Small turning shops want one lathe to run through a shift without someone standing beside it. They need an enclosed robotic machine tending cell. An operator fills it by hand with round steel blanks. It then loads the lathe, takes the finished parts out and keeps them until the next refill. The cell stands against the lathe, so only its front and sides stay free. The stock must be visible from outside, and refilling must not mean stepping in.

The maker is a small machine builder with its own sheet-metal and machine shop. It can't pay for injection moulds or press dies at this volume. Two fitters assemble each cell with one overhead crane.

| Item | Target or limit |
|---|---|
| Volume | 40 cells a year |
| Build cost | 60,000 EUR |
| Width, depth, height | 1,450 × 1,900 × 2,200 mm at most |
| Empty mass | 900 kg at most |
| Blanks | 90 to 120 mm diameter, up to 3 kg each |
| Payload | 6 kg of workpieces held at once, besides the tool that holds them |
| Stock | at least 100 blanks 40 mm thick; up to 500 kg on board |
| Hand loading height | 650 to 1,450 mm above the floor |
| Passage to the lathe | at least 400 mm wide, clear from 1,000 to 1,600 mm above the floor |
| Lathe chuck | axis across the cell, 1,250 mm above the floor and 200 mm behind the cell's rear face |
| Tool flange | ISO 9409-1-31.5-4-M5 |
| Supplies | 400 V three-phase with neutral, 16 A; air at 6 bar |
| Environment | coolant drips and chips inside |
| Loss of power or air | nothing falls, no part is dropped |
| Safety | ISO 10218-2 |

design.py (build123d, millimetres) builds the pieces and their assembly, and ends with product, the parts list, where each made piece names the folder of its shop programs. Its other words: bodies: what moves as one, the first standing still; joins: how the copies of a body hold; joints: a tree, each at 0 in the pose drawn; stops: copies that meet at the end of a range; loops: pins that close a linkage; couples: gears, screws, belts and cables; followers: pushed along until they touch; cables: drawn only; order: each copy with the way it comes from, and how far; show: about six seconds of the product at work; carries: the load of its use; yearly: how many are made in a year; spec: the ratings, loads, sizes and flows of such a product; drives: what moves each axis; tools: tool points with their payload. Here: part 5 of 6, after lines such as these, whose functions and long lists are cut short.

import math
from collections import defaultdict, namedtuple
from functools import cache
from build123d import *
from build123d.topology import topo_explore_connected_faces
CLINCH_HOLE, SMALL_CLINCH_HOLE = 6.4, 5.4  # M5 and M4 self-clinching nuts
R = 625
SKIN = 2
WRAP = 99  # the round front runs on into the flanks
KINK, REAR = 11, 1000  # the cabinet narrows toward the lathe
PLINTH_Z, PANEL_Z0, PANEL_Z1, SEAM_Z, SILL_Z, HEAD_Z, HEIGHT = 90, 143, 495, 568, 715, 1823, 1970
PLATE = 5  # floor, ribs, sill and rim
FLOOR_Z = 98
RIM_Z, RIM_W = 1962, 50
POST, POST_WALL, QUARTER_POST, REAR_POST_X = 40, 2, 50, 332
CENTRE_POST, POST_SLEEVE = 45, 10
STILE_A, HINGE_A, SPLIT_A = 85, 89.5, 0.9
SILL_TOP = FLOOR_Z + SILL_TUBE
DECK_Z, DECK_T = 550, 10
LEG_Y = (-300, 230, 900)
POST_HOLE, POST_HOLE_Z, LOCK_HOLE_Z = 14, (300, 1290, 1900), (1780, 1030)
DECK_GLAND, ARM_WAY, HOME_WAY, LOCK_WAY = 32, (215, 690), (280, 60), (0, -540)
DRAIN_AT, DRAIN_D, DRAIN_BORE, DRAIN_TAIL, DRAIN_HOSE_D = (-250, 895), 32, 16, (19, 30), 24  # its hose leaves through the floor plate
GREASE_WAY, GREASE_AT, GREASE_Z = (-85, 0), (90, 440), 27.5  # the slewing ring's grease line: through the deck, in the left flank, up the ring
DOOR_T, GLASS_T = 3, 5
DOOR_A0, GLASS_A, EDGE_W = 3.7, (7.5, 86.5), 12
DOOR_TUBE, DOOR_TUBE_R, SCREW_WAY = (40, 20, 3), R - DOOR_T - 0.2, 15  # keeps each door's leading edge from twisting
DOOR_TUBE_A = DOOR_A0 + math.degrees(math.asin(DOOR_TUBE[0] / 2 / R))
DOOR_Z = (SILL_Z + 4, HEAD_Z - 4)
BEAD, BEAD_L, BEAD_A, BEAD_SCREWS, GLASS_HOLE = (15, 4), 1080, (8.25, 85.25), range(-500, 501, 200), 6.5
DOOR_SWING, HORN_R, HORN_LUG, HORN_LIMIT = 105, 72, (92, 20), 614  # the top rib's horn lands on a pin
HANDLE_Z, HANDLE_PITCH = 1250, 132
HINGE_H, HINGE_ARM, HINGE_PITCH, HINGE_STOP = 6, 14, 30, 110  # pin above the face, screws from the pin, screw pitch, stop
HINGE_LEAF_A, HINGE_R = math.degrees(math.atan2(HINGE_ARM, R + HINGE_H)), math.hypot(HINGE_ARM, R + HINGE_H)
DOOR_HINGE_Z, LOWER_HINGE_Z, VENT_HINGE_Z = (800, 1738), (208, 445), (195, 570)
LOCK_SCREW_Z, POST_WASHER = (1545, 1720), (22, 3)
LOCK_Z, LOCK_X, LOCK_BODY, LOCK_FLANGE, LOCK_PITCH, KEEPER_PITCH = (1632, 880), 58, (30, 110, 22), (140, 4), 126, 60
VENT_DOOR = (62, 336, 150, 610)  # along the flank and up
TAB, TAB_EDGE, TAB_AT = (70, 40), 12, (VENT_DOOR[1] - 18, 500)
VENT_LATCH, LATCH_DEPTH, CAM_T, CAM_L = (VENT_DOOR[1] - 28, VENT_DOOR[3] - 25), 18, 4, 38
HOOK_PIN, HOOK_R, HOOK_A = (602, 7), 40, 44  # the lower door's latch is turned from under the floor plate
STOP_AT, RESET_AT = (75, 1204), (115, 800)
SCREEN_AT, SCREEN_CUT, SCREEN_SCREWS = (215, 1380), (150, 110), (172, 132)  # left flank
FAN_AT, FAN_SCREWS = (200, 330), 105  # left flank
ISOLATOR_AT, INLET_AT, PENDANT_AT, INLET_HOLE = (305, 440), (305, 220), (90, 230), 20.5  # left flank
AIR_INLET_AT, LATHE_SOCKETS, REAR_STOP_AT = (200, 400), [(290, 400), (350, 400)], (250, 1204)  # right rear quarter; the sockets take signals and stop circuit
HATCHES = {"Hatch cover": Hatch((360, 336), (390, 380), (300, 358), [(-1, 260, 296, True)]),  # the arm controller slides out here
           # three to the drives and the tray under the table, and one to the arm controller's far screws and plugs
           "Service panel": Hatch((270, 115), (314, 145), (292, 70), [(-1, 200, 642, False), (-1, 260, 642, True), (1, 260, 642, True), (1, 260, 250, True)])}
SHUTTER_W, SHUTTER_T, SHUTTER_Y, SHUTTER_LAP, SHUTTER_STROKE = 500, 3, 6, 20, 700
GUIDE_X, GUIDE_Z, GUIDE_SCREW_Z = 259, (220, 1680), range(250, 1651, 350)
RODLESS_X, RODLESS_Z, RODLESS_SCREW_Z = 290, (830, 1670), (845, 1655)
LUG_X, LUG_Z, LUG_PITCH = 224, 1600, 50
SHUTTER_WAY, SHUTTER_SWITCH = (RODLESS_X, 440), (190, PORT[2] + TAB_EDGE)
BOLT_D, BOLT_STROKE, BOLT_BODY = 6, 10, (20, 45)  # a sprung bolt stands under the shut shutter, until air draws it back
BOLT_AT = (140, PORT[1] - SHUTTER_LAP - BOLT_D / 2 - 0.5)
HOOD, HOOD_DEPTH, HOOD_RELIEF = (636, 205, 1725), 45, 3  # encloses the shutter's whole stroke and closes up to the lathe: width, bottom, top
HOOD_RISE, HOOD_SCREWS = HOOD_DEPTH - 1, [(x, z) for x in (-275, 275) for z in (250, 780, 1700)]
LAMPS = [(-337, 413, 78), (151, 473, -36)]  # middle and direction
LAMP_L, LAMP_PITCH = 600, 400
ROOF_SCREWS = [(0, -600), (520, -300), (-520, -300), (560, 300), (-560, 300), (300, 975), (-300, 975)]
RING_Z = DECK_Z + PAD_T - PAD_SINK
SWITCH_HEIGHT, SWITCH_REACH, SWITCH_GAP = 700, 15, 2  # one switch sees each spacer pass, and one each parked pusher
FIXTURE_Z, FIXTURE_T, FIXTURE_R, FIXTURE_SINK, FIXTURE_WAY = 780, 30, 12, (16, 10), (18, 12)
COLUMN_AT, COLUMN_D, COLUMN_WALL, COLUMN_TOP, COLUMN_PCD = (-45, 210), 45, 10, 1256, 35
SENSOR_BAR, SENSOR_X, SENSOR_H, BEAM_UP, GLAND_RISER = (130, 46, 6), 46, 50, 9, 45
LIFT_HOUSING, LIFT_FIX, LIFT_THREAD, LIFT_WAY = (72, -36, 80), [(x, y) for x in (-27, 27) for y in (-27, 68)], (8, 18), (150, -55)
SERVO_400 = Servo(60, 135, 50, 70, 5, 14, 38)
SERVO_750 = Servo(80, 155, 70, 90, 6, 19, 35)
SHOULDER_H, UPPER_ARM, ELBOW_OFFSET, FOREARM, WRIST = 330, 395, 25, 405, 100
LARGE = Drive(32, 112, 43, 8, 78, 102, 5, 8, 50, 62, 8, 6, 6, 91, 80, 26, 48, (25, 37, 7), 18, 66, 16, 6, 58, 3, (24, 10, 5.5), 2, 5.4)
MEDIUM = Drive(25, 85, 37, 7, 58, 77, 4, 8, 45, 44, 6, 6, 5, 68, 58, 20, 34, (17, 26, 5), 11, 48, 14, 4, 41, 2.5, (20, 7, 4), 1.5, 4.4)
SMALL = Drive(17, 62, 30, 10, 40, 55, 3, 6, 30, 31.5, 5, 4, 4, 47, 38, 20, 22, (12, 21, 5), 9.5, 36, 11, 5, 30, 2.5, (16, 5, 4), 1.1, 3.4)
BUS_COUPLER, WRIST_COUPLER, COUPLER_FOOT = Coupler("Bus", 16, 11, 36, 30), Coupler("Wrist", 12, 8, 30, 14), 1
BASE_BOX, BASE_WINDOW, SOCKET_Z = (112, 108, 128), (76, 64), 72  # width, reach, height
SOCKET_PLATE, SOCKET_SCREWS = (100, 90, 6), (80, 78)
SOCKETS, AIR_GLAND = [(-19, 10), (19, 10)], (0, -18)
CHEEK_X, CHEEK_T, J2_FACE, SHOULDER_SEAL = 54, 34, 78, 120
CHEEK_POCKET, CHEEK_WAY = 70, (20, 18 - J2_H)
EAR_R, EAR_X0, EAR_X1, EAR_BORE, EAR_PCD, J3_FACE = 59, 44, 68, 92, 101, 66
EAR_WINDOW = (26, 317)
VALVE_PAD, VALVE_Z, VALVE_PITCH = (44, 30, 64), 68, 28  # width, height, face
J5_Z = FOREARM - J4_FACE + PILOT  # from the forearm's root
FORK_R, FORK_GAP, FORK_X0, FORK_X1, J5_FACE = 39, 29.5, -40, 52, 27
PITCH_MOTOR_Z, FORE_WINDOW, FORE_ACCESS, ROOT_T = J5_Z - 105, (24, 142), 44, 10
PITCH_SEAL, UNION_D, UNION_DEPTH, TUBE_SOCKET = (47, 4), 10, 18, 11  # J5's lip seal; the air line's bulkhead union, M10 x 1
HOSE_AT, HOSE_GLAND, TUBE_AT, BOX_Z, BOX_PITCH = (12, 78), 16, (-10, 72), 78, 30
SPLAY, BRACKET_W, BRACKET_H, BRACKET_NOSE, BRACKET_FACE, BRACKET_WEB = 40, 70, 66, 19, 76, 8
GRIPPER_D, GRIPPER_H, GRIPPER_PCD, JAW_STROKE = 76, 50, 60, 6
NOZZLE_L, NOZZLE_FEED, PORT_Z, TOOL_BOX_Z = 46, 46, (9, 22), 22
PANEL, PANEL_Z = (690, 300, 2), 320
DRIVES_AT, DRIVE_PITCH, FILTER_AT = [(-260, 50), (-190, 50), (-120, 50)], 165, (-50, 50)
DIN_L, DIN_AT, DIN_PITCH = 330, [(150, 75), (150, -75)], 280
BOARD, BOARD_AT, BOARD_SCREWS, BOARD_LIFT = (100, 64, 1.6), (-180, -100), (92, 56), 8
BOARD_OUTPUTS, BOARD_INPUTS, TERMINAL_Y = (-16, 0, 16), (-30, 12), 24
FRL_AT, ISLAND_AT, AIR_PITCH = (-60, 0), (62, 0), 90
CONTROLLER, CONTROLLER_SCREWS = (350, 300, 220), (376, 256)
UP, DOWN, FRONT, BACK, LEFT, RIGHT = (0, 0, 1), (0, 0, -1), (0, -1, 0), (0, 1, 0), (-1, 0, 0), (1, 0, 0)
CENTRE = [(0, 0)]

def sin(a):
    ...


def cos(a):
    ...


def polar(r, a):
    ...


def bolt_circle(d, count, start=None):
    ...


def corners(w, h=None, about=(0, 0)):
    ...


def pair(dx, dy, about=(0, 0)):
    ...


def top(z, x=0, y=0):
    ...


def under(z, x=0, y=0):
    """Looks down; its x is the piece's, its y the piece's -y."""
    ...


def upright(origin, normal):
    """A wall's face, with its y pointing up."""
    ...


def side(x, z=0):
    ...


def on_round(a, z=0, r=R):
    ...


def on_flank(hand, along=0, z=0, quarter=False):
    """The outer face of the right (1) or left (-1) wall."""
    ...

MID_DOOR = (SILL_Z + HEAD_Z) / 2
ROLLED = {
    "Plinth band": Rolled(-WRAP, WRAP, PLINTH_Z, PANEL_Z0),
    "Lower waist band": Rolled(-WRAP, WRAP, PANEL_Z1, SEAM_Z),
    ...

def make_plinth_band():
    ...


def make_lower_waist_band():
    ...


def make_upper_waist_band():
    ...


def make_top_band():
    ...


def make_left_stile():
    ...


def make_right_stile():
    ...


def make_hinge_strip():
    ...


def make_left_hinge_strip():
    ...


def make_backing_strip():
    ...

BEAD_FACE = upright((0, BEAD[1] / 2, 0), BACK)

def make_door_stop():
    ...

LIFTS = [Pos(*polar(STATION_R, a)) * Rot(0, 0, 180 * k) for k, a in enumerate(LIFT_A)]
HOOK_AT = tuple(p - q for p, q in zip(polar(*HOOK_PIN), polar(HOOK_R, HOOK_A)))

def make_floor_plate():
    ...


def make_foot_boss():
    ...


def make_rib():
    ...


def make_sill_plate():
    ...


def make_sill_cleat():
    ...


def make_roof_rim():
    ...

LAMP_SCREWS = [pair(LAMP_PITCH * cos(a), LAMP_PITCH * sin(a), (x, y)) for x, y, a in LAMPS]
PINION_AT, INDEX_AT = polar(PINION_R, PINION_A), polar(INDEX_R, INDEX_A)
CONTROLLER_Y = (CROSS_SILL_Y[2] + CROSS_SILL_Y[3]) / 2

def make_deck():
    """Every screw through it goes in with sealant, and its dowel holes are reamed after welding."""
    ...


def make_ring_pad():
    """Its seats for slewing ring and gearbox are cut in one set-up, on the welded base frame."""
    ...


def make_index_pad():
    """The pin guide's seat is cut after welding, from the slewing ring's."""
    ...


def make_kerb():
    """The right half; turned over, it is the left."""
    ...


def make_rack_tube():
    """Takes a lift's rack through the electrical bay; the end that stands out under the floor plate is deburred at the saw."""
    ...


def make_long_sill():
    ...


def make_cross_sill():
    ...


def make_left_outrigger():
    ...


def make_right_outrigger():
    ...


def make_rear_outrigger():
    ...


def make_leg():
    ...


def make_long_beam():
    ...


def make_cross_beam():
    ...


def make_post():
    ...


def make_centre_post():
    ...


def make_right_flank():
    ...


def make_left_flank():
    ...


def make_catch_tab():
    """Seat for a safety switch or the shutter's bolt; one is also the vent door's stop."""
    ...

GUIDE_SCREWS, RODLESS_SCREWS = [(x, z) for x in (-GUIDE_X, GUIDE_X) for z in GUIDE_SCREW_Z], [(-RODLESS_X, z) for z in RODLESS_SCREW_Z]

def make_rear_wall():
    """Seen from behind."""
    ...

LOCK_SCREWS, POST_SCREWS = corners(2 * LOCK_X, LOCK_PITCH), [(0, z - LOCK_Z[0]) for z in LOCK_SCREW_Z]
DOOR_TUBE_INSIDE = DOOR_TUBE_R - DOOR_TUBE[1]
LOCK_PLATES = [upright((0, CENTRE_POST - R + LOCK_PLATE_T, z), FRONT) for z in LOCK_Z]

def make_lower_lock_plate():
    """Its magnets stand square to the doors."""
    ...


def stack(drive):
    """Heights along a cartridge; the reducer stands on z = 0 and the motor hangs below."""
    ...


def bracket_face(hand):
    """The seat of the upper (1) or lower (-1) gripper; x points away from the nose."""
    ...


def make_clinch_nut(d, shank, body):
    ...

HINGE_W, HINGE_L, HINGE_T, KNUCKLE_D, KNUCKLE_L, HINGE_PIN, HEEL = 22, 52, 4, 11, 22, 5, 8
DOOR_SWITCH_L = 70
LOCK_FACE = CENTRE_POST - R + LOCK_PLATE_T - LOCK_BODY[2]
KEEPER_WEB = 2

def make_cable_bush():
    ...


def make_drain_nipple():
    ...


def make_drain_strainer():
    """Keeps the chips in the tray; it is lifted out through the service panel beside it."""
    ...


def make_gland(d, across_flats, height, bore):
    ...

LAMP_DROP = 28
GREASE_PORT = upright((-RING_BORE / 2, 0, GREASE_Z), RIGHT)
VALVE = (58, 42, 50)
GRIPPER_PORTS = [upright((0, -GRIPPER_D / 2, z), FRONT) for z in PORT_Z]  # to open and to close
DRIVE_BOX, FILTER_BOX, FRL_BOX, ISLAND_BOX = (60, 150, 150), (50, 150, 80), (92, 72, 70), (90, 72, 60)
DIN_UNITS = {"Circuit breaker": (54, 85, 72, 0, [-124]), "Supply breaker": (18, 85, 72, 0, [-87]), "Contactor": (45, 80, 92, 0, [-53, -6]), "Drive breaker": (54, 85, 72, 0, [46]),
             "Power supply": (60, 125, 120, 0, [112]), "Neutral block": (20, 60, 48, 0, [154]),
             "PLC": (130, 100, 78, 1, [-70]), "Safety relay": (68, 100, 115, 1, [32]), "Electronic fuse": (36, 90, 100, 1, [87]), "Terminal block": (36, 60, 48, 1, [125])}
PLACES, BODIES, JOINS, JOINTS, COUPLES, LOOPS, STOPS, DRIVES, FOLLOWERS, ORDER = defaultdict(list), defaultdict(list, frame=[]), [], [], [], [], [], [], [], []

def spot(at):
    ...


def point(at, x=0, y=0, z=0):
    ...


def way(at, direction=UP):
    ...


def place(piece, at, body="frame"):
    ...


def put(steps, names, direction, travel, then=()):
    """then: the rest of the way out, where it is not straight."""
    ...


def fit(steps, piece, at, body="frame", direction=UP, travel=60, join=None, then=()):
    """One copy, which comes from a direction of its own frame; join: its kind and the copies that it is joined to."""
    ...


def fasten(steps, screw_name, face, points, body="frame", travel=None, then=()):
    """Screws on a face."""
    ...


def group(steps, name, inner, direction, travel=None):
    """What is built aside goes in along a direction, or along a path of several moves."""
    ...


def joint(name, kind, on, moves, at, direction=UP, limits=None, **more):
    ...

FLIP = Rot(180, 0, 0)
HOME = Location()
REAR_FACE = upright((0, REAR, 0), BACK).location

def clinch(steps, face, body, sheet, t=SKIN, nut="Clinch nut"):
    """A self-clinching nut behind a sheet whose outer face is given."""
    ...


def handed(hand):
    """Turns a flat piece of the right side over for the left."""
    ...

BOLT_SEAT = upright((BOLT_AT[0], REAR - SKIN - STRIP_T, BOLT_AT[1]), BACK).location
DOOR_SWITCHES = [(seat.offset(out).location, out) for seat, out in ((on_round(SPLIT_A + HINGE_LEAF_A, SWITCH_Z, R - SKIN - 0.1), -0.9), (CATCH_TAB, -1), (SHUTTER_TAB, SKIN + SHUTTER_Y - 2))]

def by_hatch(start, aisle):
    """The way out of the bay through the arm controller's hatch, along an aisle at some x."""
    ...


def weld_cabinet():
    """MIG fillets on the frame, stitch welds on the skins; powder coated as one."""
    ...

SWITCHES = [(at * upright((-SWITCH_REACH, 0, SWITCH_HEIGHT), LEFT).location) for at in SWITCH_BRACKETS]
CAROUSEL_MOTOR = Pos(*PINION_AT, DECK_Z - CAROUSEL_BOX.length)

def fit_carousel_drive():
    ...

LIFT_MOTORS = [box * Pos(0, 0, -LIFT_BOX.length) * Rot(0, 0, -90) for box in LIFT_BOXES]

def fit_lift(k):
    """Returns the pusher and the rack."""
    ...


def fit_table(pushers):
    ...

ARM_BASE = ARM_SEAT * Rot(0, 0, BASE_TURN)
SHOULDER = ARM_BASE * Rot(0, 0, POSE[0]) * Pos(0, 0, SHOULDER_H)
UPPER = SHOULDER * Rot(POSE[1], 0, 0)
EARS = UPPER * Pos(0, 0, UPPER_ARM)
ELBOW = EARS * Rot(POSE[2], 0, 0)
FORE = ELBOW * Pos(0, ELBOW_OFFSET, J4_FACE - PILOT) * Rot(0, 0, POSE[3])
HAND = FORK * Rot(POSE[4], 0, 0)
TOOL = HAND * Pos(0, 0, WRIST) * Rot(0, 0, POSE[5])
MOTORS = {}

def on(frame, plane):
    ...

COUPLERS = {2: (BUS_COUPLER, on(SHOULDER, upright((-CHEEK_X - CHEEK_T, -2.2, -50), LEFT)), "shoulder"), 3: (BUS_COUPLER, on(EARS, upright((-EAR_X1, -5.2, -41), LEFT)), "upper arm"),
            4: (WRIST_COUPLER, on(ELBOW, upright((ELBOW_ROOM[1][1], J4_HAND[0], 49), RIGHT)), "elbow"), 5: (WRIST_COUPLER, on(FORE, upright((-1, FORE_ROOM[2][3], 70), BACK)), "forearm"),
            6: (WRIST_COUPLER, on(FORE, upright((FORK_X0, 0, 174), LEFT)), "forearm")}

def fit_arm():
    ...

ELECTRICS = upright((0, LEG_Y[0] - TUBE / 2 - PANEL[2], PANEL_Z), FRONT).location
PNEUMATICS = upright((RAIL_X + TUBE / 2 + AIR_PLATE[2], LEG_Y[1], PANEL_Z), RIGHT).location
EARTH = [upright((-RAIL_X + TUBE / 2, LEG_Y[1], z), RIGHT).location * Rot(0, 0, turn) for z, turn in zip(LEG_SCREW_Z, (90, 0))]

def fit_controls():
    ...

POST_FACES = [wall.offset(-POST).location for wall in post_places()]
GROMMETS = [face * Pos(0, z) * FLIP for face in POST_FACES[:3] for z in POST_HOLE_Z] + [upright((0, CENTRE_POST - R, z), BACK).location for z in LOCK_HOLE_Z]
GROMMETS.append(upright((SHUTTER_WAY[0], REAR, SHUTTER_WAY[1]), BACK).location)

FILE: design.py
def fit_walls():
    for at in GROMMETS:
        fit(ORDER, "Grommet", at, travel=30)
    fan = on_flank(-1, *FAN_AT)
    fit(ORDER, "Fan", fan.offset(-SKIN).location * FLIP)
    fasten(ORDER, "Button screw M4x12", fan, corners(FAN_SCREWS))
    screen = on_flank(-1, *SCREEN_AT)
    fit(ORDER, "Touch panel", screen)
    fasten(ORDER, "Cap screw M4x8", screen.offset(-SKIN).location * FLIP, corners(*SCREEN_SCREWS), travel=100)
    for piece, nut, face in (("Stop button", "Button nut", on_flank(1, *STOP_AT)), ("Stop button", "Button nut", on_flank(-1, *STOP_AT)), ("Stop button", "Button nut", on_flank(1, *REAR_STOP_AT, True)),
                             ("Reset button", "Button nut", on_flank(1, *RESET_AT)), ("Main switch", "Button nut", on_flank(-1, *ISOLATOR_AT)),
                             ("Mains gland", "Gland nut", on_flank(-1, *INLET_AT)), ("Air inlet", "Gland nut", on_flank(1, *AIR_INLET_AT, True)), ("Grease nipple", "Gland nut", on_flank(-1, *GREASE_AT)),
                             *[("Arm socket", "Gland nut", on_flank(1, *at, True)) for at in LATHE_SOCKETS], ("Arm socket", "Gland nut", on_flank(-1, *PENDANT_AT))):
        if piece == "Stop button":
            fit(ORDER, "Stop collar", face)
        fit(ORDER, piece, face, travel=80)
        travel = 75 if nut == "Button nut" else 40
        start = point(face, z=-SKIN - travel)
        fit(ORDER, nut, face.offset(-SKIN).location * FLIP, travel=travel, then=by_hatch(start, math.copysign(400, start[0])) if start[2] < DECK_Z else ())
    bolt = put(ORDER, [place("Bolt cylinder", BOLT_SEAT), place("Bolt pin", BOLT_SEAT, "shutter bolt")], FRONT, 60, [[0, 0, HEIGHT]])
    joint("shutter bolt", "slide", "frame", "shutter bolt", BOLT_SEAT, DOWN, (0, BOLT_STROKE))
    STOPS.extend({"joint": "shutter bolt", "at": end, "between": bolt[::-1]} for end in (0, BOLT_STROKE))
    DRIVES.append({"joint": "shutter bolt", "by": bolt, "rated": 85, "peak": 85, "speed": 100})  # 16 bore less the pin at 6 bar, less the spring's 18 N

def hang(name, steps, leaves, sheet, t, shut, swing, opened=None, jamb_screw="Countersunk screw M5x10", **more):
    """A door that is built aside goes in open, and is screwed to its hinges.
    leaves: the frames of each hinge's fixed and swinging leaf; shut, opened: what meets there."""
    def holes(leaf, hand):
        return on(leaf, upright((hand * HINGE_ARM, HINGE_H - HINGE_T, 0), FRONT))

    pin, screws = leaves[0][0], pair(0, HINGE_PITCH)
    for _, swinging in leaves:
        for p in screws:
            clinch(steps, holes(swinging, -1) * Pos(*p, -HINGE_T), name, sheet, t)
    group(ORDER, name, steps, way(pin, FRONT), 150)
    ORDER[-1]["turn"] = {"at": point(pin), "axis": way(pin), "angle": 90}
    for fixed, swinging in leaves:
        hinge = put(ORDER, [place("Fixed leaf", fixed), place("Swinging leaf", swinging, name)], way(fixed, FRONT), 20)
        fasten(ORDER, "Countersunk screw M5x10", holes(swinging, -1), screws, name)
        fasten(ORDER, jamb_screw, holes(fixed, 1), screws)
    joint(name, "hinge", "frame", name, pin, limits=(0, swing), holds_by="hand", **more)
    STOPS.extend([{"joint": name, "at": 0, "between": shut}, {"joint": name, "at": swing, "between": opened or [hinge[1], "Right flank-1"]}])


def round_leaves(a, heights, hand=1):
    return [[Rot(0, 0, hand * (a + k * HINGE_LEAF_A)) * Pos(-hand * k * HINGE_ARM, -R - HINGE_H, z) * handed(hand) for k in (1, -1)] for z in heights]


def weld_ribs(steps, pieces, door, sheet, body, hand=1):
    heights = (ROLLED[door].z0 + PLATE / 2, ROLLED[door].z1 - PLATE / 2)
    return [fit(steps, piece, Pos(0, 0, z) * handed(hand) * Pos(0, 0, -PLATE / 2), body, BACK, join=("weld", sheet)) for piece, z in zip(pieces, heights)]


def fit_latch(name, face, body, t, cam, way_out, hand=1):
    """A key-locked quarter-turn latch in a wall of thickness t; it opens to the left (1) or right (-1)."""
    case = spot(face) * Rot(0, 0, 45 * hand - 45)
    shell, core, seal = put(ORDER, [place("Latch body", case, body), place("Latch core", face, name), place("Latch seal", case, body)], way(face), 30)
    fit(ORDER, "Button nut", spot(face) * Pos(0, 0, -t) * FLIP, body, then=way_out)
    fit(ORDER, cam, face, name, DOWN, then=way_out)
    fasten(ORDER, "Cap screw M6x10", on(spot(face), under(-LATCH_DEPTH - CAM_T)), CENTRE, name, 60, way_out)
    joint(name, "hinge", body, name, face, (0, 0, hand), (0, 90), holds_by=[seal, core])
    STOPS.extend({"joint": name, "at": end, "between": [core, shell]} for end in (0, 90))


def fit_bay_doors(ejector):
    """Both need a key, since live parts lie behind them."""
    steps, wall, latch = [], Rot(0, 0, WRAP) * Pos(0, -R, 0), on_flank(1, *VENT_LATCH)
    door = fit(steps, "Vent door", on_flank(1).offset(-SKIN), "vent door")
    hang("vent door", steps, [[wall * Pos(VENT_DOOR[0], -HINGE_H, z) * Rot(0, 180, 0)] * 2 for z in VENT_HINGE_Z], door, SKIN, [door, "Catch tab-1"], HINGE_STOP, after={"vent latch": 90})
    fit_latch("vent latch", latch, "vent door", SKIN, "Latch cam", [[0, 0, 35], [-60, -200, 0], [0, 0, HEIGHT]])
    steps, latch = [], under(FLOOR_Z - PLATE, *HOOK_AT).location * Rot(0, 0, -HOOK_A)
    door = fit(steps, "Lower door", HOME, "lower door")  # unlatched, it springs out far enough to be pulled by its edge
    ribs = weld_ribs(steps, ("Lower door rib", "Lower door top rib"), "Lower door", door, "lower door")
    fit(steps, "Door stop", Pos(*polar(*HOOK_PIN), ROLLED["Lower door"].z0 + PLATE), "lower door", travel=20, join=("weld", ribs[0]))
    hang("lower door", steps, round_leaves(STILE_A, LOWER_HINGE_Z), door, SKIN, [door, ejector], DOOR_SWING, [ribs[1], "Door stop-3"], "Countersunk screw M5x12", after={"lower latch": 90})
    fit_latch("lower latch", latch, "frame", PLATE, "Latch hook", [[-250, 40, 0], [0, -300, 0]], -1)
    fit(ORDER, "Lower panel", HOME, direction=(*polar(1, -45), 0))
    for a, z, _ in ROLLED["Lower panel"].holes:
        fasten(ORDER, "Button screw M5x8", on_round(a, z), CENTRE)


def fit_locks(steps, plate):
    locks = [fit(steps, "Guard lock", plate.location * Pos(x, 0), direction=DOWN, travel=30) for x in (LOCK_X, -LOCK_X)]
    fasten(steps, "Cap screw M5x12", plate.location * under(-LOCK_FLANGE[1]).location, LOCK_SCREWS)
    return locks


def fit_guard_doors():
    for z in LOCK_SCREW_Z:
        fit(ORDER, "Post sleeve", upright((0, POST_WALL - R, z), BACK))
    steps, front = [], upright((0, -R, 0), FRONT)
    fit(steps, "Lock plate", LOCK_PLATES[0])
    locks = fit_locks(steps, LOCK_PLATES[0])
    group(ORDER, "locks", steps, BACK, 60)
    fit(ORDER, "Post washer", front.location * Pos(0, LOCK_SCREW_Z[1]))
    fasten(ORDER, "Button screw M6x55", front, [(0, LOCK_SCREW_Z[0]), (0, LOCK_SCREW_Z[1], POST_WASHER[1])])
    fit_locks(ORDER, LOCK_PLATES[1])
    for hand, side_name, lock, stop in zip((1, -1), ("Right", "Left"), locks, ("Door stop-1", "Door stop-2")):
        name, steps, a = f"{side_name.lower()} door", [], hand * DOOR_TUBE_A
        frame = fit(steps, f"{side_name} door frame", HOME, name)
        tube = fit(steps, "Door tube", Rot(0, 0, a) * Pos(0, DOOR_TUBE[1] / 2 - DOOR_TUBE_R, DOOR_Z[0] + PLATE), name, BACK, join=("weld", frame))
        ribs = weld_ribs(steps, ("Door rib", "Door top rib"), "Door frame", frame, name, hand)
        JOINS.extend([rib, tube, "weld"] for rib in ribs)
        fit(steps, f"{side_name} glazing", HOME, name, BACK, 700, ("glue", frame))  # sealed by tape, whose thickness is left out
        for bead_a in BEAD_A:
            at = Rot(0, 0, hand * bead_a) * Pos(0, DOOR_T + GLASS_T + BEAD[1] / 2 + 0.05 - R, MID_DOOR)
            fit(steps, "Glazing bead", at, name, BACK)
            fasten(steps, "Glazing screw", on(at, BEAD_FACE), [(0, z) for z in BEAD_SCREWS], name, 20)
        edge = Rot(0, 0, a) * Pos(-hand * DOOR_TUBE[0] / 2, -R * cos(DOOR_TUBE_A - DOOR_A0), sum(DOOR_Z) / 2) * handed(hand)
        fit(steps, "Edge strip", edge, name, LEFT, join=("glue", tube))
        fit(steps, "Handle", on_round(a, HANDLE_Z), name)
        fasten(steps, "Cap screw M8x16", on_round(a, HANDLE_Z, DOOR_TUBE_R - DOOR_TUBE[2]).location * FLIP, pair(0, HANDLE_PITCH), name, 40)
        keepers = []
        for z in LOCK_Z:
            at = on_round(a, z, DOOR_TUBE_INSIDE).location * FLIP * Rot(0, 0, 90 + 90 * hand)
            keepers.append(fit(steps, "Lock keeper", at, name))
            fasten(steps, "Button screw M4x6", at * Pos(0, 0, KEEPER_WEB), pair(0, KEEPER_PITCH), name)
        hang(name, steps, round_leaves(HINGE_A, DOOR_HINGE_Z, hand), frame, DOOR_T, [keepers[0], lock], DOOR_SWING, [ribs[1], stop])


def fit_covers():
    for piece, hatch in HATCHES.items():
        for at in hatch.places:
            fit(ORDER, piece, on_flank(*at))
            fasten(ORDER, "Button screw M5x8", on_flank(*at).offset(SKIN), corners(*hatch.screws))
    steps = []
    cylinder = put(steps, [place("Rodless cylinder", REAR_FACE * Pos(-RODLESS_X, 0)), place("Rodless carriage", REAR_FACE * Pos(-RODLESS_X, LUG_Z), "shutter")], BACK, 10)
    fit(steps, "Shutter", REAR_FACE * Pos(0, 0, SHUTTER_Y), "shutter", DOWN)
    fasten(steps, "Button screw M5x10", upright((LUG_X, REAR + SHUTTER_Y, LUG_Z), FRONT), pair(0, LUG_PITCH), "shutter")
    group(ORDER, "shutter", steps, BACK, 60)
    fasten(ORDER, "Cap screw M5x35", REAR_FACE * Pos(0, 0, 30), RODLESS_SCREWS)
    for hand in (1, -1):
        fit(ORDER, "Shutter guide", Pos(-hand * GUIDE_X, REAR, GUIDE_Z[hand < 0]) * handed(hand), direction=(0, 0, hand), travel=GUIDE_Z[1])
    fasten(ORDER, "Button screw M5x20", REAR_FACE * Pos(0, 0, 14), GUIDE_SCREWS)
    put(ORDER, [place("Hood spacer", REAR_FACE * Pos(*p)) for p in HOOD_SCREWS], BACK, 20)
    fit(ORDER, "Shutter hood", upright((0, REAR + HOOD_DEPTH, 0), FRONT), direction=DOWN)
    fasten(ORDER, "Button screw M5x50", REAR_FACE * Pos(0, 0, HOOD_DEPTH), HOOD_SCREWS)
    joint("shutter", "slide", "frame", "shutter", Pos(RODLESS_X, REAR + 15, LUG_Z), DOWN, (0, SHUTTER_STROKE), after={"shutter bolt": BOLT_STROKE})
    STOPS.extend({"joint": "shutter", "at": end, "between": cylinder[::-1]} for end in (0, SHUTTER_STROKE))
    DRIVES.append({"joint": "shutter", "by": cylinder, "rated": 100, "peak": 120, "speed": 700})  # 16 bore at 6 bar

    steps = []
    fit(steps, "Roof", Pos(0, 0, RIM_Z))
    for (x, y, a), screws in zip(LAMPS, LAMP_SCREWS):
        fit(steps, "Lamp", Pos(x, y, RIM_Z) * Rot(0, 0, a), direction=DOWN)
        fasten(steps, "Button screw M5x10", top(RIM_Z + SKIN), screws)
    group(ORDER, "roof", steps, UP, 100)
    fasten(ORDER, "Button screw M5x8", top(RIM_Z + SKIN), ROOF_SCREWS)


def lay_out():
    ejector = weld_cabinet()
    fit_carousel_drive()
    pushers = [fit_lift(k) for k in range(len(LIFTS))]
    fit_walls()
    fit_controls()
    fit_bay_doors(ejector)
    fit_table(pushers)
    fit_arm()
    fit_guard_doors()
    fit_covers()


def copies(piece, part):
    return [at * part for at in PLACES[piece]]


lay_out()


# ================================================================ cables and tubes
CABLES = []
MAINS, POWER, FEEDBACK, SIGNAL, EARTH_WIRE, AIR = "black rubber", "#e8731a rubber", "#2f8f46 rubber", "grey rubber", "#9ab81e plastic", "#1f8fe0 plastic"
SAFETY, DRAIN_HOSE, BUS = "#f2c200 rubber", "grey plastic", ("#c4161c plastic", FEEDBACK, "black plastic")
TWIN, PHASES = ("#6b3a1e plastic", "#1c3f9c plastic"), ("#6b3a1e plastic", "black plastic", "grey plastic")
NEUTRAL, GREASE = "#79b8e8 plastic", "white plastic"
TRUNK_Z = SILL_TOP + 16  # runs pass under the electrical plate and over the sills


def via(frame, *points, body="frame"):
    return [(body, (spot(frame) * Pos(*p)).position) for p in points]


def cable(d, finish, *legs, bend=4):
    """Straight runs, with each corner rounded to so many diameters where there is room."""
    bodies, points = zip(*[station for leg in legs for station in leg])
    runs = [b - a for a, b in zip(points, points[1:])]
    turns = [0, *(math.tan(math.radians(a.get_angle(b)) / 2) for a, b in zip(runs, runs[1:])), 0]
    through = [(bodies[0], points[0], runs[0])]
    for k in range(1, len(runs)):
        reach = turns[k] * min(bend * d, *(0.97 * runs[j].length / max(turns[j] + turns[j + 1], 0.001) for j in (k - 1, k)))
        through += [(bodies[k], points[k] + run.normalized() * hand * max(reach, 0.5), run) for run, hand in ((runs[k - 1], -1), (runs[k], 1))]
    flowing(d, finish, *through, (bodies[-1], points[-1], runs[-1]))


def cores(d, finishes, *legs):
    """Single cores that run side by side."""
    for k, finish in enumerate(finishes):
        aside = Vector(1, 1, 1) * d * (0.8 * k - 0.4)
        cable(d, finish, *[[(body, at + aside) for body, at in leg] for leg in legs])


def flowing(d, finish, *through):
    CABLES.append({"d": d, "finish": finish, "through": [[body, [round(v, 2) for v in at], [round(v, 4) for v in heading.normalized()]] for body, at, heading in through]})


def heading(frame, at, direction, body):
    return (*via(frame, at, body=body)[0], Vector(way(frame, direction)))


def terminal(name, dx, edge, k=0):
    """On the electrical plate: a terminal in the top (1) or bottom (-1) of a rail-mounted unit."""
    _, h, depth, rail, places = DIN_UNITS[name]
    return (DIN_AT[rail][0] + places[k] + dx, DIN_AT[rail][1] + edge * h / 2, depth - 30)


def drive_plug(k, dx, edge, depth):
    return (DRIVES_AT[k][0] + dx, DRIVES_AT[k][1] + edge * DRIVE_BOX[1] / 2, depth)


def board_terminal(dx, edge):
    return (BOARD_AT[0] + dx, BOARD_AT[1] + edge * TERMINAL_Y, BOARD_LIFT + 3)


def jumper(d, finish, start, end, level):
    cable(d, finish, via(ELECTRICS, start, (start[0], level, start[2]), (end[0], level, end[2]), end))


def leaving(start, y, *points, z=TRUNK_Z):
    """Down from a terminal, back along the floor as far as y, and on through points."""
    first = via(ELECTRICS, start, (start[0], z - PANEL_Z, start[2]))
    return first + via(HOME, (start[0], y, z), *points)


def wire_supply():
    wall, breaker = on_flank(-1, ISOLATOR_AT[0]), terminal("Circuit breaker", -12, 1)
    cable(10, MAINS, via(wall, (0, INLET_AT[1], 28), (0, INLET_AT[1], -55), (0, ISOLATOR_AT[1] - 11, -55)))
    cable(10, MAINS, via(wall, (0, ISOLATOR_AT[1], -70), (0, ISOLATOR_AT[1], -115)), via(HOME, (-390, 330, 460), (-390, -420, 460), (-280, -420, 465), (-200, -400, 500)),
          via(ELECTRICS, (breaker[0], 180, breaker[2]), breaker))
    line, load = ((FILTER_AT[0] - 8, FILTER_AT[1] + edge * FILTER_BOX[1] / 2, 45) for edge in (-1, 1))
    jumper(9, MAINS, terminal("Circuit breaker", -21, -1), line, -62)
    jumper(9, MAINS, load, terminal("Contactor", 0, 1), 160)
    jumper(9, MAINS, terminal("Contactor", -10, -1), terminal("Contactor", 5, -1, 1), 0)
    jumper(9, MAINS, terminal("Contactor", -10, 1, 1), terminal("Drive breaker", 10, 1), 160)
    for k in range(3):
        start, end, depth = terminal("Drive breaker", 18 * k - 18, -1), drive_plug(k, 12, -1, 128), 144 - 8 * k
        cable(7, MAINS, via(ELECTRICS, start, (start[0], 0, start[2]), (start[0], 0, depth), (-5, 0, depth), (-5, -85 + 8 * k, depth), (end[0], -85 + 8 * k, end[2]), end))
    feed = terminal("Contactor", 6, 1, 1)
    cable(8, MAINS, via(ELECTRICS, feed, (feed[0], 178, feed[2]), (5, 178, 85)), leaving((5, 100, 85), 480, (5, 480, 250), (5, CONTROLLER_Y - CONTROLLER[1] / 2, 250), z=TRUNK_Z + 5)[1:])
    jumper(6, MAINS, terminal("Circuit breaker", -2, -1), terminal("Supply breaker", 2, -1), 8)
    jumper(6, MAINS, terminal("Supply breaker", 0, 1), terminal("Power supply", -15, 1), 200)
    # the neutral leaves the filter for a block of its own, and goes from there to each 230 V load
    jumper(3.4, NEUTRAL, (load[0] + 18, *load[1:]), terminal("Neutral block", 5, 1), 152)
    jumper(3, NEUTRAL, terminal("Neutral block", -5, 1), terminal("Power supply", -5, 1), 147)
    for k in range(3):
        start, end, depth = terminal("Neutral block", 4 * k - 7, -1), drive_plug(k, 20, -1, 128), 158 - 4 * k
        cable(3, NEUTRAL, via(ELECTRICS, start, (start[0], -2, start[2]), (start[0], -2, depth), (-12, -2, depth), (-12, -62 + 4 * k, depth), (end[0], -62 + 4 * k, end[2]), end))
    start, z = terminal("Neutral block", 7, -1), TRUNK_Z + 9
    cable(3.4, NEUTRAL, via(ELECTRICS, start, (start[0], z - PANEL_Z, start[2]), (12, z - PANEL_Z, start[2])), via(HOME, (12, 480, z), (12, 480, 250), (12, CONTROLLER_Y - CONTROLLER[1] / 2, 250)))
    # 24 V
    jumper(4, SIGNAL, terminal("Power supply", 10, -1), terminal("Electronic fuse", 0, 1), -9)
    jumper(5, SIGNAL, terminal("Electronic fuse", 0, -1), terminal("Terminal block", 0, -1), -142)
    for dx, user, level in ((-14, terminal("PLC", 55, 1), -12), (-9, terminal("Safety relay", 28, 1), -8)):
        jumper(3, SIGNAL, terminal("Terminal block", dx, 1), user, level)
    for k in (0, 1):
        jumper(3, SIGNAL, terminal("Safety relay", 8 * k - 8, 1), terminal("Contactor", 17, -1, k), 12 + 4 * k)
    jumper(3, SIGNAL, terminal("Safety relay", -28, 1), terminal("PLC", 45, 1), -12)
    # feedback loop: from a test output through the mirror contact of each contactor, and back to an input
    jumper(2, SAFETY, terminal("Safety relay", 10, 1), terminal("Contactor", 10, -1), 20)
    jumper(2, SAFETY, terminal("Contactor", 17, 1), terminal("Contactor", 17, 1, 1), 128)
    jumper(2, SAFETY, terminal("Contactor", 12, -1, 1), terminal("Safety relay", 18, 1), 24)
    # the brakes' supply passes a contact of each contactor
    jumper(4, SIGNAL, terminal("Terminal block", -2, 1), terminal("Contactor", -18, -1, 1), 4)
    jumper(4, SIGNAL, terminal("Contactor", -19, 1, 1), terminal("Contactor", -14, 1), 136)
    start, supply = terminal("Contactor", -19, -1), board_terminal(BOARD_INPUTS[0], 1)
    cable(4, SIGNAL, via(ELECTRICS, start, (start[0], 5, start[2]), (-10, 5, 16), (-10, -48, 16), (supply[0], -48, supply[2]), supply))
    control = board_terminal(BOARD_INPUTS[1], 1)
    cable(4, SIGNAL, via(ELECTRICS, terminal("PLC", -45, 1), (35, -5, 48), (-4, -5, 25), (-4, -55, 22), (control[0], -55, control[2]), control))
    # to the drives, from one to the next: logic supply, safe torque off and field bus
    for start, depth, finish in ((terminal("Terminal block", 5, 1), 100, SIGNAL), (terminal("Safety relay", -18, 1), 112, SAFETY), (terminal("PLC", -30, 1), 124, FEEDBACK)):
        end = drive_plug(2, 15, 1, depth)
        cable(4, finish, via(ELECTRICS, start, (start[0], -6, start[2]), (start[0], -6, depth + 14), (-14, -6, depth + 14), (-14, 155, depth), (end[0], 155, depth), end))
        for k in (0, 1):
            jumper(4, finish, drive_plug(k + 1, -12, 1, depth), drive_plug(k, 12, 1, depth), 148)
    cable(4, SIGNAL, leaving(terminal("Terminal block", -10, -1), 90, (-35, 200, 180), (-35, 480, 180), (-35, 480, 280), (-35, CONTROLLER_Y - CONTROLLER[1] / 2, 280)))
    cable(4, EARTH_WIRE, via(wall, (0, INLET_AT[1], 28), (0, INLET_AT[1], -20), (0, INLET_AT[1] - 10, -60)), via(EARTH[0], (0, -170, -100), (0, -120, 3), (0, -20, 3)))
    cable(4, EARTH_WIRE, leaving(terminal("Terminal block", 12, -1), -200, (-270, -200, TRUNK_Z + 20), (-270, LEG_Y[1], TRUNK_Z + 20), z=TRUNK_Z + 8), via(EARTH[1], (0, -120, 3), (0, -20, 3)))


def through_deck(k, dx, dy, z):
    """From the floor up through the gland beside lift k."""
    x, y = LIFT_WAY[0] + dx, LIFT_WAY[1] + dy
    return via(LIFTS[k], (x, y, TRUNK_Z), (x, y, z))


def wire_axes():
    """Power, encoder and brake of the carousel's motor and the lifts'."""
    for k, (motor, size) in enumerate(((CAROUSEL_MOTOR, SERVO_750), (LIFT_MOTORS[1], SERVO_400), (LIFT_MOTORS[0], SERVO_400))):
        plug = on(motor, upright((0, size.frame / 2 + 8, 45 - size.length), BACK))
        starts = (drive_plug(k, -10, -1, 110), drive_plug(k, 0, -1, 80), board_terminal(BOARD_OUTPUTS[k], -1))
        for start, d, finish, dx, lane in zip(starts, (7, 6, 4), (POWER, FEEDBACK, SIGNAL), (-8, 0, 8), ((-5, -3), (4, -4), (4, 4))):
            foot = point(plug, dx, 0, 50)
            if k:
                cable(d, finish, leaving(start, 100 + dx), through_deck(2 - k, *lane, foot[2]), via(plug, (dx, 0, 50), (dx, 0, 0)))
            else:
                cable(d, finish, leaving(start, foot[1] - 190, (*foot[:2], TRUNK_Z)), via(plug, (dx, 0, 50), (dx, 0, 0)))


def up_post(k, lane, height):
    """From the floor into a post, up it and out at a height."""
    face, low = POST_FACES[k], POST_HOLE_Z[0]
    return via(face, (lane, TRUNK_Z + 10, -70), (lane, low, -70), (lane, low, POST / 2), (lane, height, POST / 2), (lane, height, -30))


def wire_controls():
    inputs = iter([terminal("PLC", dx, -1) for dx in range(-61, 62, 7)])
    guards = iter([terminal("Safety relay", dx, -1) for dx in range(-30, 31, 4)])
    rear = CONTROLLER_Y - CONTROLLER[1] / 2
    # left side
    cable(3, SIGNAL, leaving(next(inputs), -20, (-440, 12, TRUNK_Z), (-440, 12, 495), (INDEX_AT[0] + 23, 12, 495)))
    cable(4, SIGNAL, leaving(next(inputs), 100), up_post(2, 0, POST_HOLE_Z[1]), via(on_flank(-1, *SCREEN_AT), (0, -90, -72), (0, 0, -72), (0, 0, -38)))
    cores(2, TWIN, leaving(next(inputs), 150, (-500, 150, TRUNK_Z)), via(on_flank(-1, *FAN_AT), (0, -170, -25), (0, -60, -25)))
    # lifts and centre
    for k in (1, 0):
        cable(3, SIGNAL, leaving(next(inputs), 150), through_deck(k, -4, 5, SWITCH_HEIGHT - 10), via(SWITCHES[k + 1], (0, 0, -55), (0, 0, -30)))
    for hand in (-1, 1):
        lane, head = 1.6 * hand, COLUMN_TOP + SENSOR_BAR[2] + GLAND_RISER
        cable(3, MAINS, leaving(next(inputs), -90, (lane, 0, TRUNK_Z), (lane, 0, FIXTURE_Z + 6)),
              via(Pos(*COLUMN_AT), (lane, 0, FIXTURE_Z + 6), (lane, 0, head + 35), (hand * (SENSOR_X - 6), 0, head + 35), (hand * (SENSOR_X - 6), 0, head + SENSOR_H - GLAND_RISER)))
    cable(5, FEEDBACK, leaving(next(inputs), 100, (20, 200, 180), (20, 480, 180), (20, 480, 280), (20, rear, 280)))
    # right side
    cable(3, SIGNAL, leaving(next(inputs), HOME_WAY[1] - 40, (*HOME_WAY, TRUNK_Z), (*HOME_WAY, 620), (HOME_WAY[0], 0, SWITCH_HEIGHT)), via(SWITCHES[0], (0, 0, -30)))
    for start, finish, at, x in zip((next(inputs), next(guards)), (SIGNAL, SAFETY), LATHE_SOCKETS, (225, 233)):
        cable(6, finish, leaving(start, 130, (x, 200, TRUNK_Z), (x, 640, TRUNK_Z)), via(on_flank(1, *at, True), (0, 0, -120), (0, 0, -10)))
    cable(3, SIGNAL, leaving(next(inputs), 120, (240, 190, TRUNK_Z), (240, 760, TRUNK_Z)), to_shutter(0, 3))
    for start, x, y in ((next(inputs), ISLAND_AT[0] - 35, 40), (next(inputs), FRL_AT[0] - 35, 20), (next(guards), FRL_AT[0] - 20, 30)):
        cable(4, SIGNAL, leaving(start, y, (390, y, TRUNK_Z)), via(PNEUMATICS, (x, TRUNK_Z - PANEL_Z, 20), (x, -FRL_BOX[1] / 2, 20)))
    for start, finish, aside in ((next(guards), SAFETY, 1.6), (next(inputs), SIGNAL, -1.6)):  # the reset button's contact, and its lamp
        cable(2.5, finish, leaving(start, aside), up_post(0, aside - 0.5, POST_HOLE_Z[1]), via(on_flank(1, *RESET_AT), (aside, 380, -60), (aside, 0, -60), (aside, 0, -42)))
    # the safety controller's: door and shutter switches, stop buttons, guard locks, pendant and the arm's stop channel
    start, (lower, vent, shutter) = next(guards), (at for at, _ in DOOR_SWITCHES)
    cable(3, SIGNAL, via(ELECTRICS, start, (start[0], -140, start[2]), (start[0], -140, 165)), via(lower, (0, -100, -105), (0, 0, -105), (0, 0, -DOOR_SWITCH_L)))
    cable(3, SIGNAL, leaving(next(guards), 50, (470, 50, TRUNK_Z + 10), (470, 50, TAB_AT[1])), via(vent, (0, 0, -120), (0, 0, -DOOR_SWITCH_L)))
    cable(3, SIGNAL, leaving(next(guards), 70, (410, 130, TRUNK_Z), (450, 400, TRUNK_Z + 10)), up_post(1, 3.6, POST_HOLE_Z[2]), via(shutter, (0, POST_HOLE_Z[2] - SHUTTER_SWITCH[1], -95), (0, 0, -95), (0, 0, -DOOR_SWITCH_L)))
    cable(8, SAFETY, leaving(next(guards), 40, (-400, 130, TRUNK_Z + 10)), via(on_flank(-1, *PENDANT_AT), (0, 0, -120), (0, 0, -10)))
    for k, lane, button in ((2, 3.8, on_flank(-1, *STOP_AT)), (0, 3.6, on_flank(1, *STOP_AT)), (1, 0, on_flank(1, *REAR_STOP_AT, True))):
        floor = [(400, 130, TRUNK_Z), (440, 400, TRUNK_Z + 10)] if k == 1 else []
        cable(3, SIGNAL, leaving(next(guards), 80 + 6 * k, *floor), up_post(k, lane, POST_HOLE_Z[1]), via(button, (0, 0, -75), (0, 0, -42)))
    for hand, level in ((hand, level) for level in (0, 1) for hand in (-1, 1)):
        start, lane, post, hole = next(guards), 2 * hand, CENTRE_POST / 2 - R + 4 * level - 2, LOCK_HOLE_Z[level]
        back = LOCK_FACE + LOCK_BODY[2] + LOCK_FLANGE[1]
        cable(3, SIGNAL, via(ELECTRICS, start, (start[0], -150 + lane, start[2])),
              via(HOME, (lane, LOCK_WAY[1] + 4 * level, TRUNK_Z + 16), (lane, LOCK_WAY[1] + 4 * level, 615), (lane, post, 660), (lane, post, 760), (5 * lane, post, 900), (5 * lane, post, hole - 45), (lane, post, hole), (lane, back + 22, hole),
                  (hand * LOCK_X, back + 15, LOCK_Z[level] + 80), (hand * LOCK_X, back + 15, LOCK_Z[level] + 35), (hand * LOCK_X, back, LOCK_Z[level] + 35)))
    cable(5, SAFETY, leaving(next(guards), 110, (-15, 200, 185), (-15, 480, 185), (-15, 480, 280), (-15, rear, 280)))
    # lamps
    for (x, y, a), k, hand in zip(LAMPS, (2, 0), (-1, 1)):
        lamp = Pos(x, y, RIM_Z - LAMP_DROP - 17) * Rot(0, 0, a)
        cores(2, TWIN, leaving(next(inputs), 60), up_post(k, -3.6, POST_HOLE_Z[2]), via(lamp, (hand * (LAMP_L / 2 + 40), 0, 0), (hand * LAMP_L / 2, 0, 0)))


def to_shutter(dx, dz):
    x, z = SHUTTER_WAY[0] + dx, SHUTTER_WAY[1] + dz
    return via(HOME, (x, 840, z), (x, REAR + 19 - dz, z), (x, REAR + 19 - dz, RODLESS_Z[0]))


def pipe_air():
    def outlet(dx, z):
        return via(PNEUMATICS, (ISLAND_AT[0] + dx, -ISLAND_BOX[1] / 2, 40), (ISLAND_AT[0] + dx, z - PANEL_Z, 40))

    inlet, out = FRL_AT[0] - FRL_BOX[0] / 2, FRL_AT[0] + FRL_BOX[0] / 2
    cable(8, AIR, via(on_flank(1, *AIR_INLET_AT, True), (0, 0, -22), (0, 0, -70)), via(PNEUMATICS, (150, -100, 120), (inlet - 45, -100, 120), (inlet - 45, 0, 40), (inlet, 0, 40)))
    cable(8, AIR, via(PNEUMATICS, (out, 0, 40), (ISLAND_AT[0] - ISLAND_BOX[0] / 2, 0, 40)))
    for k, z in enumerate((465, 525)):
        cable(6, AIR, outlet(-25 + 10 * k, 180 - 8 * k), via(HOME, (403, 110 - 8 * k, 180 - 8 * k), (-430 + 10 * k, 110 - 8 * k, 180 - 8 * k), (-430 + 10 * k, 0, 260), (-430 + 10 * k, 0, z), (INDEX_AT[0] + 23, 0, z)))
    for k, dx in enumerate((-2.4, 2.4)):
        cable(4, AIR, outlet(5 + 10 * k, 190 + 6 * k), via(HOME, (390, 640, 190 + 6 * k), (SHUTTER_WAY[0] + dx, 740, 190 + 6 * k)), to_shutter(dx, -1.5))
    (x, y), z = ARM_WAY, SOCKET_Z + AIR_GLAND[1]
    cable(4, AIR, outlet(35, 215), via(HOME, (385, 620, 215), (x - 8.5, y, 400)), via(ARM_BASE, (AIR_GLAND[0], x - 8.5, z), (AIR_GLAND[0], SOCKET_FACE - 8, z)))
    cable(4, AIR, outlet(25, 207), via(HOME, (385, 600, 207), (x + 8.5, y, 380), (x + 8.5, y, 600), (BOLT_AT[0], 880, 660), (BOLT_AT[0], 880, BOLT_AT[1])), via(BOLT_SEAT, (0, 0, -BOLT_BODY[1])))
    cable(DRAIN_HOSE_D, DRAIN_HOSE, via(Pos(*DRAIN_AT), (0, 0, DECK_Z - DECK_T - DRAIN_TAIL[1]), (0, 0, 13), (0, REAR + 28 - DRAIN_AT[1], 13)), bend=TIGHT)
    cable(6, GREASE, via(on(Pos(0, 0, RING_Z), GREASE_PORT), (0, 0, 3)), via(Pos(*GREASE_WAY), (0, 0, RING_Z + GREASE_Z), (0, 0, GREASE_AT[1])), via(HOME, (-250, 165, GREASE_AT[1])),
          via(on_flank(-1, *GREASE_AT), (0, 0, -120), (0, 0, -8)), bend=TIGHT)


SOCKET_FACE = BASE_BOX[1] + SOCKET_PLATE[2]
DRIVE_OF = (LARGE, LARGE, MEDIUM, SMALL, SMALL, SMALL)
HOLDER = ("frame", "upper arm", "elbow", "elbow", "forearm", "wrist")
BUS_CORE, DATA_LEAD = (3.4, 3.4, 3.4, 2.1, 2.1, 2.1), (3, 3, 3, 3, 2.5, 2)  # on the way in to J1 to J6; thin-wall ETFE cores of 4 and 1.5 mm2
TIGHT, AIR_LANE = 3.1, 5
SHOULDER_LANE_X, ELBOW_LANE_X = (-x - COUPLER_FOOT - BUS_COUPLER.h / 2 for x in (CHEEK_X + CHEEK_T, EAR_X1))
IN, OUT = -0.01, 0.01  # a plug pair's two ends


def plug(n, *points):
    """Points about the middle of the two lead blocks of motor n; y runs toward the motor's axis, and z along it toward its shaft."""
    drive = DRIVE_OF[n - 1]
    return via(MOTORS[n] * Pos(0, -drive.brake_pcd / 2, stack(drive).driver_end - drive.plug[2] / 2), *points, body=HOLDER[n - 1])

def coupled(n, x, *lengths):
    """Points on a lane through the plug pair before motor n, so far before (-) or beyond (+) its ends."""
    coupler, at, body = COUPLERS[n]
    return via(at, *[(x, y + math.copysign(coupler.length / 2, y), COUPLER_FOOT + coupler.h / 2) for y in lengths], body=body)


def hop(n, *routes):
    """The two bus cores, with the data lead between them, on their way in to motor n; each route gives the legs of lane -1, 0 or 1, up to the plug pair or on from it."""
    for route in routes:
        for k, finish in zip((-1, 0, 1), BUS):
            cable((BUS_CORE if k else DATA_LEAD)[n - 1], finish, *route(k), bend=TIGHT)


def lane(k):
    return 3.35 * k - 2.2


def to_shoulder(y, z, x):
    """From a height in the base up through the hollow J1, and out through the idler cheek as far as x."""
    return via(SHOULDER, (0, y, z - SHOULDER_H)) + via(SHOULDER, (0, y, CHEEK_WAY[1] + 1), (x, y, CHEEK_WAY[1]), body="shoulder")


def to_elbow(y, aside):
    """Up the upper arm, and out through the window under its cable cover."""
    return via(UPPER, (-22, y, 62), (-22, y, 240), (-50, y + aside, EAR_WINDOW[1] - 15), (ELBOW_LANE_X, y + aside, EAR_WINDOW[1] + 9), body="upper arm")


def through_roll(k, z0, z1):
    """Through the hollow J4, beside the air tube."""
    x, y = 2.6 * k, 1.4 * abs(k) - 2.6
    return via(ELBOW, (x, ELBOW_OFFSET + y, z0), body="elbow") + via(FORE, (x, y, z1), body="forearm")


def wire_arm():
    for (x, z), d, finish in zip(SOCKETS, (11, 9), (POWER, FEEDBACK)):
        y = ARM_WAY[1] - math.copysign(6, x)
        cable(d, finish, via(HOME, (CONTROLLER[0] / 2, y, 300), (ARM_WAY[0], y, 300), (ARM_WAY[0], y, DECK_Z + 40)), via(ARM_BASE, (x, ARM_WAY[0], SOCKET_Z + z), (x, SOCKET_FACE + 34, SOCKET_Z + z)), bend=TIGHT)
    (left, z), (right, _) = SOCKETS
    inside, z, pad = SOCKET_FACE - 10, SOCKET_Z + z, VALVE_PAD[2]
    hop(1, lambda k: [via(ARM_BASE, (left + 4 * k if k else right, inside, z)), plug(1, (6 + 3.6 * k, 0, -33), (6 + 3.6 * k, 0, -2.75))])
    hop(2, lambda k: [plug(1, (3.6 * k - 6, 0, -2.75), (3.6 * k - 6, 0, -19)), to_shoulder(lane(k), 96, SHOULDER_LANE_X), coupled(2, -3.35 * k, IN)],
        lambda k: [coupled(2, -3.35 * k, OUT), via(SHOULDER, (SHOULDER_LANE_X, lane(k), 0), body="shoulder"), via(UPPER, (-38.7, lane(k), 0), body="upper arm"), plug(2, (3.6 * k - 6, 5, 0))])
    hop(3, lambda k: [plug(2, (12, 3.3 * k, 0), (32, 3.3 * k, 0)), to_elbow(lane(k), -3), coupled(3, -3.35 * k, IN)],
        lambda k: [coupled(3, -3.35 * k, OUT), via(EARS, (ELBOW_LANE_X, lane(k), 0), body="upper arm"), via(ELBOW, (-30.6, lane(k), 0), body="elbow"), plug(3, (3.3 * k - 5, 3.5, -0.6))])
    hop(4, lambda k: [plug(3, (10, 2.6 * k, -0.2), (20, 2.6 * k, -0.2)), coupled(4, -2.6 * k, -4, IN)],
        lambda k: [coupled(4, -2.6 * k, OUT, 4.5), plug(4, (2.6 * k - 4, 0, -6.5), (2.6 * k - 4, 0, -2))])
    hop(5, lambda k: [plug(4, (8, 2.3 * k, 0), (22 - 2.3 * k, 2.3 * k, 0), (22 - 2.3 * k, 6, -22)), through_roll(k, 63, 20), coupled(5, -2.6 * k, -8, IN)],
        lambda k: [coupled(5, -2.6 * k, OUT, 5), plug(5, (2.6 * k - 4, -8.5, 0), (2.6 * k - 4, -2.5, 0))])
    hop(6, lambda k: [plug(5, (4 + 2.1 * k, 0, -2), (4 + 2.1 * k, 0, -18)), via(FORE, (-24, 2.1 * k, FORE_WINDOW[1]), body="forearm"), coupled(6, -2.1 * k, -13, IN)],
        lambda k: [coupled(6, -2.1 * k, OUT, 3), via(FORE, (-48.5, 2.1 * k, J5_Z - 33), (-48.5, 2.1 * k, J5_Z), body="forearm"),
                   via(HAND, (-14, 2.1 * k, 0), body="wrist"), plug(6, (2.1 * k - 4, 20, -0.3), (2.1 * k - 4, 2.5, -0.3))])
    # valves and gripper switches hang on the drivers of J4 and J5
    cable(2.5, SIGNAL, plug(4, (-8, 0, 0), (-19, 0, 0)), via(ELBOW, (-4, 42, VALVE_Z), (-4, pad, VALVE_Z), body="elbow"), bend=TIGHT)
    cable(2.5, SIGNAL, plug(5, (8, 0, 0), (20, 0, 0)), via(FORE, (-12, 14, BOX_Z + 12), (-22, -4.5, BOX_Z), (FORK_X0, -4.5, BOX_Z), body="forearm"), bend=TIGHT)
    z, cheek_x = SOCKET_Z + AIR_GLAND[1], 6 - CHEEK_X - CHEEK_T
    cable(4, AIR, via(ARM_BASE, (AIR_GLAND[0], inside + 2, z)), to_shoulder(AIR_LANE, z, cheek_x), via(SHOULDER, (cheek_x, AIR_LANE, 0), body="shoulder"),
          via(UPPER, (-38.5, AIR_LANE, 0), (-38.5, AIR_LANE, 40), body="upper arm"), to_elbow(AIR_LANE, 0.5), via(EARS, (ELBOW_LANE_X, AIR_LANE, 0), body="upper arm"),
          via(ELBOW, (-30.4, AIR_LANE, 0), (-30.8, AIR_LANE, 29), (-16, 8, 50), (3, 24, VALVE_Z - 3), (3, pad, VALVE_Z - 3), body="elbow"), bend=TIGHT)
    cable(4, AIR, via(ELBOW, (1, pad, VALVE_Z + 3), (0, ELBOW_OFFSET + 1.9, VALVE_Z + 3), body="elbow"), via(FORE, (0, 1.9, TUBE_AT[1]), (25, *TUBE_AT), (FORK_X1 - UNION_DEPTH + TUBE_SOCKET, *TUBE_AT), body="forearm"), bend=TIGHT)
    cable(8, MAINS, via(FORE, (FORK_X0, 2, BOX_Z), (-20, 2, BOX_Z), (20, *HOSE_AT), (FORK_X1 + 25, *HOSE_AT), body="forearm"))
    for n, drive in enumerate(DRIVE_OF, 1):
        z, r = stack(drive), drive.brake_pcd / 2
        for finish, (x, y) in zip(PHASES, bolt_circle(1.2 * drive.phase, 3)):
            cable(drive.phase, finish, via(MOTORS[n], (x, y - r, z.encoder_end), (x, y - r, z.stator - drive.stack), body=HOLDER[n - 1]))


# The lines to the tool are long enough for a whole turn of J6 either way, which takes up to 570 of the hose and 730 of a tube from the valves
HOSE_LOOP = [(104, 48, 116), (26, 104, 100), (42, 112, 162), (138, -86, 180), (124, -122, 236)]
SPIRAL_AT, SPIRAL_R, SPIRAL_PITCH, SPIRAL_QUARTERS, TUBE_PITCH = VALVE_PAD[2] + 28, 20, 20, 9, 4.5  # three tubes in one retractile spiral over the valves


def hose_loop(d, finish, starts, aside, end):
    """From its start along the hose's loop, or beside it, to the tool."""
    points = [starts[-1][1], *(at for _, at in via(FORE * Pos(*aside), *HOSE_LOOP)), end[1]]
    flowing(d, finish, *starts, *[("forearm", at, after - before) for before, at, after in zip(points, points[1:], points[2:])], end)


def dress_tool():
    """The loops from forearm and valves to the grippers."""
    seat, z = TOOL * Pos(0, 0, -1), VALVE_Z + VALVE[1] / 2
    box, ports = on(seat, side(BRACKET_W / 2, TOOL_BOX_Z)), [on(on(seat, bracket_face(hand)), port) for hand in (1, -1) for port in GRIPPER_PORTS]
    hose_loop(8, MAINS, [heading(FORE, (FORK_X1 + 25, *HOSE_AT), RIGHT, "forearm")], (0, 0, 0), heading(box, (0, 0, 24), DOWN, "tool"))
    hose_loop(4, AIR, [heading(FORE, (FORK_X1 + 15, *TUBE_AT), RIGHT, "forearm"), heading(FORE, (106, 14, 76), (0.3, 1, 0.6), "forearm")], (5, 6, -3), heading(ports[0], (0, 0, 15), DOWN, "tool"))
    hose_loop(4, AIR, [heading(ELBOW, (25, VALVE_PAD[2] + 45, z), UP, "elbow"), heading(FORE, (94, 44, 30), (0.6, -0.4, 1), "forearm")], (9, 10, -4), heading(ports[1], (0, 0, 15), DOWN, "tool"))
    for k, end in enumerate((*ports[2:], on(seat, side(-BRACKET_W / 2, NOZZLE_FEED)))):
        rise, climb = 16 + TUBE_PITCH * k, SPIRAL_PITCH / (2 * math.pi * SPIRAL_R)
        spiral = [heading(ELBOW, (SPIRAL_R * cos(90 * q), SPIRAL_AT + SPIRAL_R * sin(90 * q), z + rise + SPIRAL_PITCH * q / 4), (-sin(90 * q), cos(90 * q), climb), "elbow") for q in range(SPIRAL_QUARTERS + 1)]
        flowing(4, AIR, heading(ELBOW, (SPIRAL_R, SPIRAL_AT - rise, z), UP, "elbow"), *spiral, heading(FORE, (4 * k - 104, 105, 25), (-1, 0.3, 0.9), "forearm"),
                heading(FORE, (4 * k - 129, 75, 90), (0, -1, 0.6), "forearm"), heading(end, (0, 0, 15), DOWN, "tool"))
    for hand in (1, -1):
        body = on(seat, bracket_face(hand)) * Rot(0, 0, -hand * 60)
        flowing(2.5, MAINS, heading(box, (hand * 23, 0, 14), (hand, 0, 0), "tool"), heading(body, (GRIPPER_D / 2, 0, 8), LEFT, "tool"))


wire_supply()
wire_axes()
wire_controls()
pipe_air()
wire_arm()
dress_tool()

if __name__ == "__main__":
    assembly = Compound(children=[
        *copies("Floor plate", make_floor_plate()),  # Floor plate
        *copies("Foot boss", make_foot_boss()),  # Foot boss
        *copies("Long sill", make_long_sill()),  # Long sill
        *copies("Cross sill", make_cross_sill()),  # Cross sill
        *copies("Left outrigger", make_left_outrigger()),  # Left outrigger
        *copies("Right outrigger", make_right_outrigger()),  # Right outrigger
        *copies("Rear outrigger", make_rear_outrigger()),  # Rear outrigger
        *copies("Leg", make_leg()),  # Leg
        *copies("Long beam", make_long_beam()),  # Long beam
        *copies("Cross beam", make_cross_beam()),  # Cross beam
        *copies("Rack tube", make_rack_tube()),  # Rack tube
        *copies("Deck", make_deck()),  # Deck
        *copies("Ring pad", make_ring_pad()),  # Ring pad
        *copies("Index pad", make_index_pad()),  # Index pad
        *copies("Kerb", make_kerb()),  # Kerb
        *copies("Post", make_post()),  # Post
        *copies("Backing strip", make_backing_strip()),  # Backing strip
        *copies("Rib", make_rib()),  # Rib
        *copies("Sill plate", make_sill_plate()),  # Sill plate
        *copies("Sill cleat", make_sill_cleat()),  # Sill cleat
        *copies("Plinth band", make_plinth_band()),  # Plinth band
        *copies("Lower waist band", make_lower_waist_band()),  # Lower waist band
        *copies("Upper waist band", make_upper_waist_band()),  # Upper waist band
        *copies("Left stile", make_left_stile()),  # Left stile
        *copies("Right stile", make_right_stile()),  # Right stile
        *copies("Centre post", make_centre_post()),  # Centre post
        *copies("Lower lock plate", make_lower_lock_plate()),  # Lower lock plate
        *copies("Hinge strip", make_hinge_strip()),  # Hinge strip
        *copies("Left hinge strip", make_left_hinge_strip()),  # Left hinge strip
        *copies("Door stop", make_door_stop()),  # Door stop
        *copies("Roof rim", make_roof_rim()),  # Roof rim
        *copies("Top band", make_top_band()),  # Top band
        *copies("Left flank", make_left_flank()),  # Left flank
        *copies("Right flank", make_right_flank()),  # Right flank
        *copies("Catch tab", make_catch_tab()),  # Catch tab
        *copies("Clinch nut", make_clinch_nut(5, CLINCH_HOLE, 8.7)),  # Clinch nut
        *copies("Rear wall", make_rear_wall()),  # Rear wall
        *copies("Cable bush", make_cable_bush()),  # Cable bush
        *copies("Deck gland", make_gland(DECK_GLAND, 36, 32, 24)),  # Deck gland
        *copies("Drain nipple", make_drain_nipple()),  # Drain nipple
        *copies("Drain gland", make_gland(DRAIN_D, 36, 32, DRAIN_HOSE_D + 0.5)),  # Drain gland
        *copies("Drain strainer", make_drain_strainer()),  # Drain strainer
